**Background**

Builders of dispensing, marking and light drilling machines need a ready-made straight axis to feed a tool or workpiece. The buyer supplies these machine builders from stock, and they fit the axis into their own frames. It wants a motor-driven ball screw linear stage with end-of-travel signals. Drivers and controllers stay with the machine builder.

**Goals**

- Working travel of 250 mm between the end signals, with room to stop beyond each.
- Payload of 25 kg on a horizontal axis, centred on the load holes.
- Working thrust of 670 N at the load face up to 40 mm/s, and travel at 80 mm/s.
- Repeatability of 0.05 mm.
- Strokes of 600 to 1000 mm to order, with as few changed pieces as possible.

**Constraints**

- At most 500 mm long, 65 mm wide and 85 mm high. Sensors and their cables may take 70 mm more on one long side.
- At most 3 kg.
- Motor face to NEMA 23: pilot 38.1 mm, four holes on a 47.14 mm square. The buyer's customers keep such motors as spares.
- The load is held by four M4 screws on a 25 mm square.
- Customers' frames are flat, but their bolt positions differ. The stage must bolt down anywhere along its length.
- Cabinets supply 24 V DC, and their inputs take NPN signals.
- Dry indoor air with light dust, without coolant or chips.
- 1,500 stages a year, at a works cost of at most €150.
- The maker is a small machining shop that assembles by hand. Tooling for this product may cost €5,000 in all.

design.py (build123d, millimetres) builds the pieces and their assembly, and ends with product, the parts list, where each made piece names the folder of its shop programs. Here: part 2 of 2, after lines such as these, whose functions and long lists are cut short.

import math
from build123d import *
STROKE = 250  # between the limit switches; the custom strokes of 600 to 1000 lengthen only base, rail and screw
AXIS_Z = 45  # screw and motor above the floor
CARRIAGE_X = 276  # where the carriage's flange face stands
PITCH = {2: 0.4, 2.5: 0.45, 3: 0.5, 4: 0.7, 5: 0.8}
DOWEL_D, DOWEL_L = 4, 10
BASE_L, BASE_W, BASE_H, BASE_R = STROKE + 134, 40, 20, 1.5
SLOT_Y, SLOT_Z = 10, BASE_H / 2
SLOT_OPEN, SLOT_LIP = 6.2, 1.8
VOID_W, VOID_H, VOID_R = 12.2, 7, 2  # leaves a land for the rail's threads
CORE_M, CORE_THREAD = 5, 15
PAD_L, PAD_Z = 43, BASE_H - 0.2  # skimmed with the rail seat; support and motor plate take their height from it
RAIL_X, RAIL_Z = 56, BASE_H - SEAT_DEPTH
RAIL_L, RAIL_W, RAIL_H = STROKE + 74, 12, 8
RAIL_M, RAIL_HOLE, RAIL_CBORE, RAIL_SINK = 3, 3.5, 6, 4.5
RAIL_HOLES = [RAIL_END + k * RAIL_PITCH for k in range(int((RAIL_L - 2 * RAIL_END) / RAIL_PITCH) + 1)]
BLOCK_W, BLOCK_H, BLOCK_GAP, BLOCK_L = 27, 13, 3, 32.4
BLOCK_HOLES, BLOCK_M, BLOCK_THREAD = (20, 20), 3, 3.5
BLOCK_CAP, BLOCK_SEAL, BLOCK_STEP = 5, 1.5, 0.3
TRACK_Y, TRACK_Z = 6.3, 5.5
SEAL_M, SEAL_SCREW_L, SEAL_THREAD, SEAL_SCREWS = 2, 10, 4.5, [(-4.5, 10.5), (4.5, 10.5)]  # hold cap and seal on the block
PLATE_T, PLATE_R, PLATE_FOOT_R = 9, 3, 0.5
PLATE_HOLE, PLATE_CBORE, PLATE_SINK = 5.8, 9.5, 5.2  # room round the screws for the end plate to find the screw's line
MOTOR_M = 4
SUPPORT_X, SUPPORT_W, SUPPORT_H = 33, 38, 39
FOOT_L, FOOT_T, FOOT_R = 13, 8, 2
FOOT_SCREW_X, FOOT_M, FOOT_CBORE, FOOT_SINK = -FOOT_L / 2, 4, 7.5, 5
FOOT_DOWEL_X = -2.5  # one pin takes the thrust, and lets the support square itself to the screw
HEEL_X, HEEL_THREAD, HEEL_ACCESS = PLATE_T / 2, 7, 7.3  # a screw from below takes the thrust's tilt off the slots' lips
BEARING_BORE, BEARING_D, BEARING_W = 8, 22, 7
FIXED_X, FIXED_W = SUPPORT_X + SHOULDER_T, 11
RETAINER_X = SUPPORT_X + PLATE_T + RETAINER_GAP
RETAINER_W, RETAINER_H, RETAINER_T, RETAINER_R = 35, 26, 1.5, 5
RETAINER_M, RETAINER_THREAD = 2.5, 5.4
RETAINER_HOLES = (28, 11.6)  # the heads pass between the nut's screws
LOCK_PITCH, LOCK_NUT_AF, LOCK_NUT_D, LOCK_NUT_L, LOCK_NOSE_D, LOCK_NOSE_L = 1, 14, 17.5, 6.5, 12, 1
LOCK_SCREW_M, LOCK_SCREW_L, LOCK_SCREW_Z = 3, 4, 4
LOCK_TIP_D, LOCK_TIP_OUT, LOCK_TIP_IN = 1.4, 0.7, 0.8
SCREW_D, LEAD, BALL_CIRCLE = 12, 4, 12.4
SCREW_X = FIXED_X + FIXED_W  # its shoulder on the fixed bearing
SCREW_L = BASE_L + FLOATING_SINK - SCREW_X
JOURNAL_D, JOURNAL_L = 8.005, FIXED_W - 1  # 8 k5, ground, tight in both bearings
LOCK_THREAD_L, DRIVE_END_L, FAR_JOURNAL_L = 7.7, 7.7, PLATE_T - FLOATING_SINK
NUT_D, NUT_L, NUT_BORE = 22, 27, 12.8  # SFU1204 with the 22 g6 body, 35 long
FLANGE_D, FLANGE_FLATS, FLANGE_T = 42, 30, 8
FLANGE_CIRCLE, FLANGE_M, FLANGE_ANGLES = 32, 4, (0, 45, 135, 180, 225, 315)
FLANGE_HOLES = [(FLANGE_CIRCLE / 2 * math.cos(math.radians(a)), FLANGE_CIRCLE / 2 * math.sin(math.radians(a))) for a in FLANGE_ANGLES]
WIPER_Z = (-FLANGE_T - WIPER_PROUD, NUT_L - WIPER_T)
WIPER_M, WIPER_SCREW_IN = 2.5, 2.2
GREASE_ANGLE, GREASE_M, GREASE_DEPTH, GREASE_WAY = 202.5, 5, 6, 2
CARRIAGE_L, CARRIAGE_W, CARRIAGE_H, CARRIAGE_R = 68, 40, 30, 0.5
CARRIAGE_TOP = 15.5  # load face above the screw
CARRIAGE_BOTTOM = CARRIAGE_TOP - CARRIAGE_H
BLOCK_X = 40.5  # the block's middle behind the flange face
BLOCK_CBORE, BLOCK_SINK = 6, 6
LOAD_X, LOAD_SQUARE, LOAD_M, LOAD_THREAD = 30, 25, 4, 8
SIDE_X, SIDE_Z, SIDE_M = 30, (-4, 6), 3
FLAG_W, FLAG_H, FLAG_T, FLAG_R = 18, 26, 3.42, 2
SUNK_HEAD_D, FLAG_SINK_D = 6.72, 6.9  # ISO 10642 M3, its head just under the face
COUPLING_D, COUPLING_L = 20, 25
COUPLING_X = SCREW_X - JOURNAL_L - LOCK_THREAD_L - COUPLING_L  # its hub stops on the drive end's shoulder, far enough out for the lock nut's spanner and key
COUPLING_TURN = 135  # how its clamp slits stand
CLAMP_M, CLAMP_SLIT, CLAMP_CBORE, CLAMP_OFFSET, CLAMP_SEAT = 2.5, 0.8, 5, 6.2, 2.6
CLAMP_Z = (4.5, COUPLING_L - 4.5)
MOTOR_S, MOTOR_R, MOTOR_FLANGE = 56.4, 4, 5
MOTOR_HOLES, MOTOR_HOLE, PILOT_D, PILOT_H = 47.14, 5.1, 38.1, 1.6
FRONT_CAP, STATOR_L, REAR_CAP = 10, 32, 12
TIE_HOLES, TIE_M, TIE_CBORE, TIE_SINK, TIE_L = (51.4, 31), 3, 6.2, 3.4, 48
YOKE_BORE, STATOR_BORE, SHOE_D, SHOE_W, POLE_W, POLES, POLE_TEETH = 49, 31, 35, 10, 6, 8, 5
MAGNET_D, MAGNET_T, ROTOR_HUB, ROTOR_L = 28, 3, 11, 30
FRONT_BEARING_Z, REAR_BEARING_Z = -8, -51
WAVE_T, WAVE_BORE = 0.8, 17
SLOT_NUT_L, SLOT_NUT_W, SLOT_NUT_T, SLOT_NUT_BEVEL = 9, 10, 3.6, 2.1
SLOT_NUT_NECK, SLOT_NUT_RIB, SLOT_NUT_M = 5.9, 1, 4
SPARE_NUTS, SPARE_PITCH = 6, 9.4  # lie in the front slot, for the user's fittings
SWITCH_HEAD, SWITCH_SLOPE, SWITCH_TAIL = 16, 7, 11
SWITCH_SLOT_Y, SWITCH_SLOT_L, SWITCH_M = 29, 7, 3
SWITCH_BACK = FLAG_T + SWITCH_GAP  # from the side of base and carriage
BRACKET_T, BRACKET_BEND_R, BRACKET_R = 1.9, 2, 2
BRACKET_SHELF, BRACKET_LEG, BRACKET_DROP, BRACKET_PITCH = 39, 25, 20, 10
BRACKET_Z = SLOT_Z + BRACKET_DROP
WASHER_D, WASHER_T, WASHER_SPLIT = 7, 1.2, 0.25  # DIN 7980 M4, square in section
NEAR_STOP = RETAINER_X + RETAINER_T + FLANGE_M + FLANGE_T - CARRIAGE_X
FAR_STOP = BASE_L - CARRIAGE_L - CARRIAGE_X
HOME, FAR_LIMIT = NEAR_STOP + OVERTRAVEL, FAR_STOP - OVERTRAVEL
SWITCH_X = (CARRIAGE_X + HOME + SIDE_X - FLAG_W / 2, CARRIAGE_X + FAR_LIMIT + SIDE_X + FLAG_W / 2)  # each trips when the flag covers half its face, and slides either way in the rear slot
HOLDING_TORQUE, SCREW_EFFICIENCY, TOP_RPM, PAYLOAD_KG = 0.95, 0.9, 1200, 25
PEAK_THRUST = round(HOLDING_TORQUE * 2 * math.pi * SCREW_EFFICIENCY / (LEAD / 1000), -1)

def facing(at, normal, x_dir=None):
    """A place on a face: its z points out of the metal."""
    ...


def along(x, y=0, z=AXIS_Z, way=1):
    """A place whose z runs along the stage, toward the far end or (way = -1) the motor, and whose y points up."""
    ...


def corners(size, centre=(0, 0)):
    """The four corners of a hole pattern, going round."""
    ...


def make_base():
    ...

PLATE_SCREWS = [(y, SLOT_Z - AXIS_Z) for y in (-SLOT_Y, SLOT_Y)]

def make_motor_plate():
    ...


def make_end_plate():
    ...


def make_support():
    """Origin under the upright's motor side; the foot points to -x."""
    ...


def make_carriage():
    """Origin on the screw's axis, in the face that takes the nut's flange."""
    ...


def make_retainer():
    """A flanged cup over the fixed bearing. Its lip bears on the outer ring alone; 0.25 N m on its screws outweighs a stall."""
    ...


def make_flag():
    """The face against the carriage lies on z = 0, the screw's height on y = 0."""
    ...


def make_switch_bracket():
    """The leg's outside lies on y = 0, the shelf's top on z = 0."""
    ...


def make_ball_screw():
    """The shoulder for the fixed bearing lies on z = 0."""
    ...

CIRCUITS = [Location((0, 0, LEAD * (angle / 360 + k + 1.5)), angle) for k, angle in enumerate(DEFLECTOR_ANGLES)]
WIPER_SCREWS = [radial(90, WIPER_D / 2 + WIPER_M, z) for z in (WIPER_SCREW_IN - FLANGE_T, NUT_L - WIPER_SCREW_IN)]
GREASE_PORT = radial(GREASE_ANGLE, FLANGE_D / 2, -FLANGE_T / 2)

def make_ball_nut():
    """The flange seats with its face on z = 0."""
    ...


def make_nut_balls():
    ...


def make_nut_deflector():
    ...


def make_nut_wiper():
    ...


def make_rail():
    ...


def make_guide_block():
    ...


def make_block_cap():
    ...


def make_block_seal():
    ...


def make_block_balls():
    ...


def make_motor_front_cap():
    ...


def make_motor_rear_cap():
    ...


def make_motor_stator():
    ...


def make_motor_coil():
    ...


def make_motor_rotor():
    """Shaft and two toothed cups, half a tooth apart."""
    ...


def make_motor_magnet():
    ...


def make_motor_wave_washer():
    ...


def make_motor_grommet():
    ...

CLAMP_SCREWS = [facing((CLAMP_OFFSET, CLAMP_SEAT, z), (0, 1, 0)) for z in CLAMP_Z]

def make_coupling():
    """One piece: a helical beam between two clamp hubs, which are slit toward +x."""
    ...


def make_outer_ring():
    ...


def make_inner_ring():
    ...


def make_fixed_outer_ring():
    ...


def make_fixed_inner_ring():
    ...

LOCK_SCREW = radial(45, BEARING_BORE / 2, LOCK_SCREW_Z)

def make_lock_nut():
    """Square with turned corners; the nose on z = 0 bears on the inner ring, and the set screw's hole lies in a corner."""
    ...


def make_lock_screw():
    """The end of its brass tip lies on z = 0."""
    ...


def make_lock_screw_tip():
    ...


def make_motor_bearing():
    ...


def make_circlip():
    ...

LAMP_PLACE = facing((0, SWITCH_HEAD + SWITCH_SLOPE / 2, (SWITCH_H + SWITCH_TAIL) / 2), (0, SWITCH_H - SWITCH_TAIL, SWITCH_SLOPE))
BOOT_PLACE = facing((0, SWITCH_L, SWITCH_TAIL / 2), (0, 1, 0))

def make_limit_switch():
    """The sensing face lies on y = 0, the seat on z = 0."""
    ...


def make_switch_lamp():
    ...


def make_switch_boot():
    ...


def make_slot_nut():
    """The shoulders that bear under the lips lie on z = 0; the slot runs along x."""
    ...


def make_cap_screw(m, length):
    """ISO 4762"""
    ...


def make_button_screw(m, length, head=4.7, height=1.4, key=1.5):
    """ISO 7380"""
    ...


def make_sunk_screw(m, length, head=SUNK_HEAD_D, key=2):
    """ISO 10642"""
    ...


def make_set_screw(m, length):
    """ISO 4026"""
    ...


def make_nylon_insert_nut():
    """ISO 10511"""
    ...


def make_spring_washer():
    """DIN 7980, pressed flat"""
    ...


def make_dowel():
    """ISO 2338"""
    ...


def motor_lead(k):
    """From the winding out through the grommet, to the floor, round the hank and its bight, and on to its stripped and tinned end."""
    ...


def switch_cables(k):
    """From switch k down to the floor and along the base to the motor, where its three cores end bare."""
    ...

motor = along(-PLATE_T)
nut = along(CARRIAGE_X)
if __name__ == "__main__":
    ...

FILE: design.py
    screw = along(SCREW_X) * Rot(0, 0, -360 * ((CARRIAGE_X - SCREW_X) / LEAD % 1))  # its groove meets the nut's balls
    coupling = along(COUPLING_X) * Rot(0, 0, COUPLING_TURN)
    carriage = Location((CARRIAGE_X, 0, AXIS_Z))
    support = Location((SUPPORT_X, 0, PAD_Z))
    block = Location((CARRIAGE_X + BLOCK_X, 0, RAIL_Z))
    block_ends = [block, block * Rot(0, 0, 180)]
    plates = [along(0), along(BASE_L, way=-1)]
    fixed, floating, lock = along(FIXED_X), along(SCREW_X + SCREW_L), along(FIXED_X, way=-1)
    flag = carriage * facing((SIDE_X, CARRIAGE_W / 2, 0), (0, 1, 0), (-1, 0, 0))
    brackets = [Location((x, BASE_W / 2, BRACKET_Z)) for x in SWITCH_X]
    switches = [place * Pos(0, SWITCH_BACK, 0) for place in brackets]
    pair = (-BRACKET_PITCH / 2, BRACKET_PITCH / 2)

    slot_nut, switch_nut, washer = make_slot_nut(), make_nylon_insert_nut(), make_spring_washer()
    motor_bearing, coil = make_motor_bearing(), make_motor_coil()
    nut_balls, deflector, wiper, wiper_screw = make_nut_balls(), make_nut_deflector(), make_nut_wiper(), make_set_screw(WIPER_M, WIPER_M)
    block_cap, block_seal, block_balls, seal_screw = make_block_cap(), make_block_seal(), make_block_balls(), make_cap_screw(SEAL_M, SEAL_SCREW_L)
    bracket, switch, lamp, boot = make_switch_bracket(), make_limit_switch(), make_switch_lamp(), make_switch_boot()
    rail_screw, plate_screw, foot_screw = make_cap_screw(RAIL_M, 8), make_cap_screw(CORE_M, 16), make_cap_screw(FOOT_M, 8)
    motor_screw, flange_screw, block_screw = make_cap_screw(MOTOR_M, 12), make_cap_screw(FLANGE_M, 16), make_cap_screw(BLOCK_M, 25)
    clamp_screw, tie_screw, retainer_screw = make_cap_screw(CLAMP_M, 8), make_cap_screw(TIE_M, TIE_L), make_button_screw(RETAINER_M, 6)
    switch_screw, bracket_screw, flag_screw = make_cap_screw(SWITCH_M, 18), make_cap_screw(SLOT_NUT_M, 8), make_sunk_screw(SIDE_M, 8)

    assembly = Compound(children=[
        Location((0, 0, 0)) * make_base(),  # Base-1
        plates[0] * make_motor_plate(),  # Motor plate-1
        plates[1] * make_end_plate(),  # End plate-1
        *[plate * facing((*at, PLATE_SINK - PLATE_T), (0, 0, -1)) * plate_screw for plate in plates for at in PLATE_SCREWS],  # Plate screw
        support * make_support(),  # Support-1
        support * Pos(FOOT_DOWEL_X, 0, -DOWEL_L / 2) * make_dowel(),  # Dowel-1
        *[support * Pos(FOOT_SCREW_X, y, FOOT_T - FOOT_SINK) * foot_screw for y in (-SLOT_Y, SLOT_Y)],  # Foot screw
        facing((SUPPORT_X + HEEL_X, 0, SLOT_Z + VOID_H / 2), (0, 0, -1)) * make_cap_screw(FOOT_M, 12),  # Heel screw-1
        *[Location((SUPPORT_X + FOOT_SCREW_X, y, BASE_H - SLOT_LIP)) * slot_nut for y in (-SLOT_Y, SLOT_Y)],  # Slot nut
        *[facing((x + u, BASE_W / 2 - SLOT_LIP, SLOT_Z), (0, 1, 0), (1, 0, 0)) * slot_nut for x in SWITCH_X for u in pair],  # Slot nut
        *[facing((BASE_L - (k - 0.5) * SPARE_PITCH, SLOT_LIP - BASE_W / 2, SLOT_Z - (SLOT_OPEN - SLOT_NUT_NECK) / 2), (0, -1, 0), (1, 0, 0)) * slot_nut for k in range(SPARE_NUTS, 0, -1)],  # Slot nut
        Location((RAIL_X, 0, RAIL_Z)) * make_rail(),  # Rail-1
        *[Location((RAIL_X + x, 0, RAIL_Z + RAIL_H - RAIL_SINK)) * rail_screw for x in RAIL_HOLES],  # Rail screw
        block * make_guide_block(),  # Guide block-1
        *[place * block_cap for place in block_ends],  # Block cap
        *[place * block_seal for place in block_ends],  # Block seal
        *[place * block_balls for place in block_ends],  # Block balls
        *[place * along(BLOCK_L / 2 + BLOCK_CAP + BLOCK_SEAL, y, z) * seal_screw for place in block_ends for y, z in SEAL_SCREWS],  # Seal screw
        carriage * make_carriage(),  # Carriage-1
        *[carriage * Pos(*at, CARRIAGE_TOP - BLOCK_SINK) * block_screw for at in corners(BLOCK_HOLES, (BLOCK_X, 0))],  # Block screw
        flag * make_flag(),  # Flag-1
        *[flag * Pos(0, z, FLAG_T - (FLAG_SINK_D - SUNK_HEAD_D) / 2) * flag_screw for z in SIDE_Z],  # Flag screw
        screw * make_ball_screw(),  # Ball screw-1
        nut * make_ball_nut(),  # Ball nut-1
        *[nut * place * nut_balls for place in CIRCUITS],  # Nut balls
        *[nut * place * deflector for place in CIRCUITS],  # Nut deflector
        *[nut * Pos(0, 0, z) * wiper for z in WIPER_Z],  # Nut wiper
        *[nut * place * wiper_screw for place in WIPER_SCREWS],  # Wiper screw
        nut * GREASE_PORT * Pos(0, 0, -1) * make_set_screw(GREASE_M, 4),  # Grease plug-1
        *[nut * facing((*at, -FLANGE_T), (0, 0, -1)) * flange_screw for at in FLANGE_HOLES],  # Flange screw
        fixed * make_fixed_outer_ring(),  # Fixed bearing outer ring-1
        fixed * make_fixed_inner_ring(),  # Fixed bearing inner ring-1
        along(RETAINER_X) * make_retainer(),  # Retainer-1
        *[along(RETAINER_X) * Pos(*at, RETAINER_T) * retainer_screw for at in corners(RETAINER_HOLES)],  # Retainer screw
        lock * make_lock_nut(),  # Lock nut-1
        lock * LOCK_SCREW * make_lock_screw(),  # Lock screw-1
        lock * LOCK_SCREW * make_lock_screw_tip(),  # Lock screw tip-1
        floating * make_outer_ring(),  # Bearing outer ring-1
        floating * make_inner_ring(),  # Bearing inner ring-1
        floating * Pos(0, 0, BEARING_W) * make_circlip(),  # Circlip-1
        coupling * make_coupling(),  # Coupling-1
        *[coupling * place * clamp_screw for place in CLAMP_SCREWS],  # Clamp screw
        motor * make_motor_front_cap(),  # Motor front cap-1
        motor * make_motor_stator(),  # Motor stator-1
        motor * make_motor_rear_cap(),  # Motor rear cap-1
        *[motor * Rot(0, 0, k * 360 / POLES) * coil for k in range(POLES)],  # Motor coil
        motor * make_motor_rotor(),  # Motor rotor-1
        motor * Pos(0, 0, -FRONT_CAP - (STATOR_L + MAGNET_T) / 2) * make_motor_magnet(),  # Motor magnet-1
        *[motor * Pos(0, 0, z) * motor_bearing for z in (FRONT_BEARING_Z, REAR_BEARING_Z)],  # Motor bearing
        motor * Pos(0, 0, REAR_BEARING_Z - WAVE_T) * make_motor_wave_washer(),  # Motor wave washer-1
        *[motor * Pos(*at, -TIE_SINK) * tie_screw for at in corners(TIE_HOLES)],  # Motor tie screw
        motor * make_motor_grommet(),  # Motor grommet-1
        *[motor * facing((*at, -MOTOR_FLANGE), (0, 0, -1)) * motor_screw for at in corners((MOTOR_HOLES, MOTOR_HOLES))],  # Motor screw
        *[place * bracket for place in brackets],  # Switch bracket
        *[place * facing((u, BRACKET_T, -BRACKET_DROP), (0, 1, 0)) * washer for place in brackets for u in pair],  # Bracket washer
        *[place * facing((u, BRACKET_T + WASHER_T, -BRACKET_DROP), (0, 1, 0)) * bracket_screw for place in brackets for u in pair],  # Bracket screw
        *[place * switch for place in switches],  # Limit switch
        *[place * LAMP_PLACE * lamp for place in switches],  # Switch lamp
        *[place * BOOT_PLACE * boot for place in switches],  # Switch boot
        *[place * Pos(u, SWITCH_SLOT_Y, SWITCH_TAIL) * switch_screw for place in switches for u in pair],  # Switch screw
        *[place * facing((u, SWITCH_SLOT_Y, -BRACKET_T), (0, 0, -1)) * switch_nut for place in switches for u in pair],  # Switch nut
    ])

    def copies(name, *numbers):
        return [f"{name}-{n}" for n in numbers]

    def every(name, count):
        return copies(name, *range(1, count + 1))

    def put(names, way, travel):
        return {"put": names, "from": way, "travel": travel}

    def part_of(unit, material, finish, grams, threads=()):
        return {"bought": unit, "material": material, "finish": finish, "grams": grams, **({"threads": list(threads)} if threads else {})}

    def thread(m, start, end, male=False, pitch=None):
        return {"male": male, "d": m, "pitch": pitch or PITCH[m], "from": list(start), "to": list(end)}

    MOTOR = "NEMA 23 stepper motor 56 x 54, shaft 6.35, 0.95 N m, 2 A, 24 V driver"
    BALL_SCREW = f"ball screw and nut 12 x 4, C7, nut SFU1204 {NUT_D} x {NUT_L + FLANGE_T} with flange {FLANGE_D}, thread {SCREW_L:.0f} long, ends machined to order"
    GUIDE = f"profile rail and long carriage miniature 12, rail {RAIL_L} long, 3.72 kN"
    FIXED_BEARING = "double-row angular contact ball bearing 30/8-2Z C2, 8 x 22 x 11, 5.2 kN, static 2.6 kN"
    TIPPED_SCREW = "set screw with brass tip M3 x 4, socket 1.5"
    SENSOR = "inductive proximity switch 18 x 18 x 36, NPN, 4 mm, 10 to 30 V, 0.3 W"
    BLACK, BRIGHT = "#1c1c1f anodised aluminium", "stainless steel"
    ABOVE, BELOW, MOTOR_END, FAR_END, REAR = [0, 0, 1], [0, 0, -1], [-1, 0, 0], [1, 0, 0], [0, 1, 0]
    CLAMP_WAY = [0, -math.sin(math.radians(COUPLING_TURN)), math.cos(math.radians(COUPLING_TURN))]

    block_unit = ["Guide block-1", *every("Block cap", 2), *every("Block seal", 2), *every("Block balls", 2), *every("Seal screw", 4)]
    nut_unit = ["Ball nut-1", *every("Nut balls", 3), *every("Nut deflector", 3), *every("Nut wiper", 2), *every("Wiper screw", 2)]
    lock_screw = ["Lock screw-1", "Lock screw tip-1"]
    rotor_unit = ["Motor rotor-1", "Motor magnet-1"]
    stator_unit = ["Motor front cap-1", "Motor stator-1", "Motor rear cap-1", *every("Motor coil", POLES), *every("Motor bearing", 2), "Motor wave washer-1", *every("Motor tie screw", 4), "Motor grommet-1"]
    load_face = [CARRIAGE_X + LOAD_X, 0, AXIS_Z + CARRIAGE_TOP]

    product = {
        "name": "Ball screw linear stage",
        "yearly": 1500,
        "pieces": {
            "Base": {"folder": "base", "material": "aluminium 6063-T6", "finish": "aluminium"},
            "Motor plate": {"folder": "motor_plate", "material": "aluminium 6061-T6", "finish": BLACK},
            "End plate": {"folder": "end_plate", "material": "aluminium 6061-T6", "finish": BLACK},
            "Support": {"folder": "support", "material": "aluminium 6061-T6", "finish": BLACK},
            "Carriage": {"folder": "carriage", "material": "aluminium 6061-T6", "finish": BLACK},  # front side laser-marked HORIZONTAL USE ONLY
            "Retainer": {"folder": "retainer", "material": "aluminium 7075-T6", "finish": BLACK},
            "Flag": {"folder": "flag", "material": "mild steel S235", "finish": "zinc steel"},
            "Switch bracket": {"folder": "switch_bracket", "material": "mild steel S235", "finish": "#d6c45a zinc steel"},
            "Ball screw": part_of(BALL_SCREW, "bearing steel", "bright steel", 264, [thread(BEARING_BORE, (0, 0, -JOURNAL_L), (0, 0, -JOURNAL_L - LOCK_THREAD_L), True, LOCK_PITCH)]),
            "Ball nut": part_of(BALL_SCREW, "bearing steel", "ground steel", 92, [thread(GREASE_M, GREASE_PORT.position, (GREASE_PORT * Pos(0, 0, -GREASE_DEPTH)).position)]),
            "Nut balls": part_of(BALL_SCREW, "bearing steel", "bright steel", 0.9),
            "Nut deflector": part_of(BALL_SCREW, "acetal (POM)", "#e0582a plastic", 0.4),
            "Nut wiper": part_of(BALL_SCREW, "PA6", "#d8d8d0 plastic", 0.5),
            "Wiper screw": part_of(BALL_SCREW, "alloy steel", "blackened steel", 0.1),
            "Grease plug": {"bought": "ISO4026 M5x4", "finish": "blackened steel"},
            "Rail": part_of(GUIDE, "bearing steel", "ground steel", round(0.65 * RAIL_L)),
            "Guide block": part_of(GUIDE, "bearing steel", "ground steel", 46, [
                *[thread(BLOCK_M, (*at, BLOCK_H), (*at, BLOCK_H - BLOCK_THREAD)) for at in corners(BLOCK_HOLES)],
                *[thread(SEAL_M, (way * BLOCK_L / 2, *at), (way * (BLOCK_L / 2 - SEAL_THREAD), *at)) for way in (-1, 1) for at in SEAL_SCREWS],
            ]),
            "Seal screw": part_of(GUIDE, "stainless steel 304", BRIGHT, 0.3, [thread(SEAL_M, (0, 0, 0), (0, 0, -SEAL_SCREW_L), True)]),
            "Block cap": part_of(GUIDE, "acetal (POM)", "#2f9a6c plastic", 1.2),
            "Block seal": part_of(GUIDE, "acetal (POM)", "#c0392b plastic", 0.4),
            "Block balls": part_of(GUIDE, "bearing steel", "bright steel", 1.8),
            "Motor front cap": part_of(MOTOR, "die-cast aluminium", "aluminium", 56),
            "Motor stator": part_of(MOTOR, "laminated steel", "black paint", 358),
            "Motor rear cap": part_of(MOTOR, "die-cast aluminium", "aluminium", 66),
            "Motor coil": part_of(MOTOR, "copper", "copper", 7),
            "Motor rotor": part_of(MOTOR, "steel", "ground steel", 166),
            "Motor magnet": part_of(MOTOR, "neodymium magnet", "nickel", 12),
            "Motor bearing": part_of(MOTOR, "bearing steel", "bright steel", 12),
            "Motor wave washer": part_of(MOTOR, "spring steel", "blackened steel", 0.3),
            "Motor tie screw": part_of(MOTOR, "steel", "zinc steel", 3),
            "Motor grommet": part_of(MOTOR, "PA6", "black plastic", 0.2),
            "Coupling": part_of("helical beam coupling 20 x 25, clamp hubs, bores 6.35", "aluminium", "aluminium", 16, [thread(CLAMP_M, (CLAMP_OFFSET, -CLAMP_SLIT / 2, z), (CLAMP_OFFSET, -0.35 * COUPLING_D, z)) for z in CLAMP_Z]),
            "Limit switch": part_of(SENSOR, "ABS", "#4fd0f0 plastic", 20),
            "Switch lamp": part_of(SENSOR, "PC", "#701818 plastic", 0.1),
            "Switch boot": part_of(SENSOR, "PVC", "black plastic", 0.2),
            "Fixed bearing outer ring": part_of(FIXED_BEARING, "bearing steel", "bright steel", 15),
            "Fixed bearing inner ring": part_of(FIXED_BEARING, "bearing steel", "bright steel", 5),
            "Lock nut": part_of("bearing lock nut for ball screw supports, M8 x 1, 14 square x 6.5, tapped M3", "steel C45", "nickel", 6, [
                thread(BEARING_BORE, (0, 0, 0), (0, 0, LOCK_NUT_L), pitch=LOCK_PITCH),
                thread(LOCK_SCREW_M, (LOCK_SCREW * Pos(0, 0, (LOCK_NUT_D - BEARING_BORE) / 2)).position, LOCK_SCREW.position),
            ]),
            "Lock screw": part_of(TIPPED_SCREW, "steel, 45H", "blackened steel", 0.12, [thread(LOCK_SCREW_M, (0, 0, LOCK_TIP_OUT), (0, 0, LOCK_SCREW_L), True)]),
            "Lock screw tip": part_of(TIPPED_SCREW, "brass", "brass", 0.02),
            "Bearing outer ring": {"bought": "BEARING 608"},
            "Bearing inner ring": {"bought": "BEARING 608"},
            "Circlip": {**part_of("shaft circlip DIN 471 8 x 0.8, groove 7.6 x 0.9", "spring steel", "blackened spring steel", 0.24), "flexible": True},
            "Slot nut": part_of("slide-in T-slot nut for 20 series profile, M4, 10 x 9, with sprung ball", "mild steel", "zinc steel", 2.1, [thread(SLOT_NUT_M, (0, 0, SLOT_NUT_RIB), (0, 0, -SLOT_NUT_T))]),
            "Dowel": {"bought": "ISO2338 4x10"},
            "Plate screw": {"bought": "ISO4762 M5x16", "finish": BRIGHT},
            "Foot screw": {"bought": "ISO4762 M4x8", "finish": BRIGHT},
            "Heel screw": {"bought": "ISO4762 M4x12", "finish": BRIGHT},
            "Rail screw": {"bought": "ISO4762 M3x8", "finish": BRIGHT},
            "Block screw": {"bought": "ISO4762 M3x25", "finish": BRIGHT},
            "Flange screw": {"bought": "ISO4762 M4x16", "finish": BRIGHT},
            "Flag screw": {"bought": "ISO10642 M3x8", "finish": "zinc steel"},
            "Retainer screw": {"bought": "ISO7380 M2.5x6", "finish": "blackened steel"},
            "Clamp screw": {"bought": "ISO4762 M2.5x8", "finish": "blackened steel"},
            "Motor screw": {"bought": "ISO4762 M4x12", "finish": BRIGHT},
            "Bracket screw": {"bought": "ISO4762 M4x8", "finish": BRIGHT},
            "Bracket washer": part_of("spring lock washer M4, DIN 7980, square section, 4.1 x 7 x 1.2", "zinc steel", "zinc steel", 0.19),
            "Switch screw": {"bought": "ISO4762 M3x18", "finish": BRIGHT},
            "Switch nut": {"bought": "ISO10511 M3", "finish": BRIGHT},
        },
        "bodies": {
            "frame": ["Base-1"],
            "carriage": ["Carriage-1", *block_unit, *nut_unit, "Grease plug-1", *every("Flange screw", 6), *every("Block screw", 4), "Flag-1", *every("Flag screw", 2)],
            "spindle": ["Ball screw-1", "Fixed bearing inner ring-1", "Bearing inner ring-1", "Lock nut-1", *lock_screw, "Circlip-1", "Coupling-1", *every("Clamp screw", 2), *rotor_unit],
        },
        "joins": [
            ["Dowel-1", "Support-1", "press"],
            ["Fixed bearing inner ring-1", "Ball screw-1", "press"],
            ["Bearing inner ring-1", "Ball screw-1", "press"],
            ["Circlip-1", "Ball screw-1", "snap"],
            ["Coupling-1", "Ball screw-1", "clamp"],
            ["Coupling-1", "Motor rotor-1", "clamp"],
            *[[spare, "Base-1", "rests"] for spare in copies("Slot nut", *range(7, 7 + SPARE_NUTS))],  # their sprung balls keep them in place
        ],
        "joints": [
            {"name": "travel", "type": "slide", "on": "frame", "moves": "carriage", "at": [CARRIAGE_X + BLOCK_X, 0, RAIL_Z + TRACK_Z], "axis": [1, 0, 0], "range": [NEAR_STOP, FAR_STOP]},
            {"name": "screw", "type": "hinge", "on": "frame", "moves": "spindle", "at": [SCREW_X, 0, AXIS_Z], "axis": [1, 0, 0]},
        ],
        "couples": [{"follows": "screw", "drive": "travel", "ratio": -360 / LEAD, "between": ["Ball screw-1", "Ball nut-1"], "unit": True}],
        "stops": [
            {"joint": "travel", "at": NEAR_STOP, "between": ["Flange screw-1", "Retainer-1"]},
            {"joint": "travel", "at": FAR_STOP, "between": ["Carriage-1", "End plate-1"]},
        ],
        "drives": [{"joint": "travel", "by": ["Motor stator-1", "Motor rotor-1"], "rated": PEAK_THRUST / 2, "peak": PEAK_THRUST, "speed": TOP_RPM * LEAD / 60, "brake": False}],
        "tools": [{"on": "Carriage-1", "at": load_face, "payload_kg": PAYLOAD_KG}],
        # Supply, driver, controller and stop button stand in the user's cabinet; the stage's leads end bare, for its terminals.
        # Motor rail, 24 V 3 A, fused there and cut by the stop button: a chopper driver set to 2 A feeds phase A (black, green) and phase B (red, blue), leads 0.5 mm2.
        # Sensor rail, 24 V 30 mA: brown plus, blue 0 V; black goes to the home input (switch 1) and the far limit input (switch 2), which stop the pulses.
        # The switches are inductive: they sense the flag and touch nothing. There is no brake, encoder or fan, and no cable moves; an upright load runs down without power.
        "cables": [*[run for k in range(4) for run in motor_lead(k)], *switch_cables(0), *switch_cables(1)],
        # Screws without a spring washer or nylon insert go in with medium thread locker.
        "order": [
            {"put": ["Base-1"]},
            put(copies("Slot nut", 1, 2, 3, 4), MOTOR_END, 100),
            put(copies("Slot nut", *range(5, 7 + SPARE_NUTS)), FAR_END, 65),
            put(["Rail-1"], ABOVE, 20),
            put(every("Rail screw", len(RAIL_HOLES)), ABOVE, 20),
            put(block_unit, FAR_END, FAR_STOP + CARRIAGE_L),
            {"group": "screw set", "steps": [
                {"put": ["Ball screw-1", *nut_unit]},
                put(["Grease plug-1"], list((nut * GREASE_PORT).z_axis.direction), 10),
                put(["Carriage-1"], FAR_END, FAR_STOP + CARRIAGE_L + 15),
                put(every("Flange screw", 6), MOTOR_END, 20),  # tightened here, with the nut near the screw's drive end and nothing in the driver's way
                put(["Flag-1"], REAR, 10),
                put(every("Flag screw", 2), REAR, 15),
                {"group": "fixed bearing", "steps": [
                    {"put": ["Support-1"]},
                    put(["Dowel-1"], BELOW, 10),
                    put(["Fixed bearing outer ring-1", "Fixed bearing inner ring-1"], FAR_END, 12),
                    put(["Retainer-1"], FAR_END, 10),
                    put(every("Retainer screw", 4), FAR_END, 10),
                ]},
                put(["@fixed bearing"], MOTOR_END, 35),
                put(["Lock nut-1"], MOTOR_END, 20),  # 2.5 N m, against a key in the screw's far end
                put(lock_screw, list((lock * LOCK_SCREW).z_axis.direction), 15),
                put(["Bearing outer ring-1", "Bearing inner ring-1"], FAR_END, 15),
                put(["Circlip-1"], FAR_END, 8),
            ]},
            put(["@screw set"], ABOVE, 40),
            put(every("Block screw", 4), ABOVE, 35),  # tightened with the carriage at the support, which centres it on its block
            put(every("Foot screw", 2), ABOVE, 45),  # from here on the carriage stands at the far end, and holds the screw along the rail
            put(["Heel screw-1"], BELOW, 30),
            put(["End plate-1"], FAR_END, 20),  # its bore finds the floating bearing
            put(copies("Plate screw", 3, 4), FAR_END, 25),
            put(["Coupling-1"], MOTOR_END, 35),
            put(["Clamp screw-2"], CLAMP_WAY, 15),
            put(["Motor plate-1"], MOTOR_END, 20),
            put(copies("Plate screw", 1, 2), MOTOR_END, 25),
            put([*stator_unit, *rotor_unit], MOTOR_END, 30),
            put(every("Motor screw", 4), MOTOR_END, 65),
            put(["Clamp screw-1"], CLAMP_WAY, 15),
            *[step for n in (1, 2) for step in (
                {"group": f"switch {n}", "steps": [
                    {"put": [f"Switch bracket-{n}"]},
                    put([f"Limit switch-{n}", f"Switch lamp-{n}", f"Switch boot-{n}"], ABOVE, 10),
                    put(copies("Switch screw", 2 * n - 1, 2 * n), ABOVE, 25),
                    put(copies("Switch nut", 2 * n - 1, 2 * n), BELOW, 8),
                ]},
                put([f"@switch {n}"], REAR, 20),
                put(copies("Bracket washer", 2 * n - 1, 2 * n), REAR, 45),
                put(copies("Bracket screw", 2 * n - 1, 2 * n), REAR, 45),
            )],
        ],
        "show": [
            {"move": {"travel": HOME}, "seconds": 2.8},
            {"move": {"travel": HOME + STROKE / 4}, "seconds": 0.9},
            {"move": {"travel": HOME + STROKE / 2}, "seconds": 0.9},
            {"move": {"travel": FAR_LIMIT}, "seconds": 1.7},
            {"move": {"travel": 0}, "seconds": 0.6},
        ],
        "carries": [{"on": ["Carriage-1"], "newtons": round(PAYLOAD_KG * 9.81)}],
        "stands": False,
        "mounted": ["Base-1"],  # bolted down by hammer nuts in its lower slots
        "spec": {
            "grams": 2450,
            "volts": 24,
            "mates": [["Motor plate-1", "NEMA 23"]],
            "loads": [
                {"on": "Carriage-1", "newtons": PEAK_THRUST / 2, "way": MOTOR_END, "at": load_face},
                # a stall on the far stop spreads support and end plate
                {"on": "Support-1", "newtons": PEAK_THRUST, "way": MOTOR_END, "at": [FIXED_X, 0, AXIS_Z]},
                {"on": "End plate-1", "newtons": PEAK_THRUST, "way": FAR_END, "at": [BASE_L, 0, AXIS_Z + CARRIAGE_BOTTOM]},
                # a stall toward the motor pulls the fixed bearing against the retainer
                {"on": "Retainer-1", "newtons": PEAK_THRUST, "way": FAR_END, "at": [SCREW_X, 0, AXIS_Z]},
            ],
        },
    }
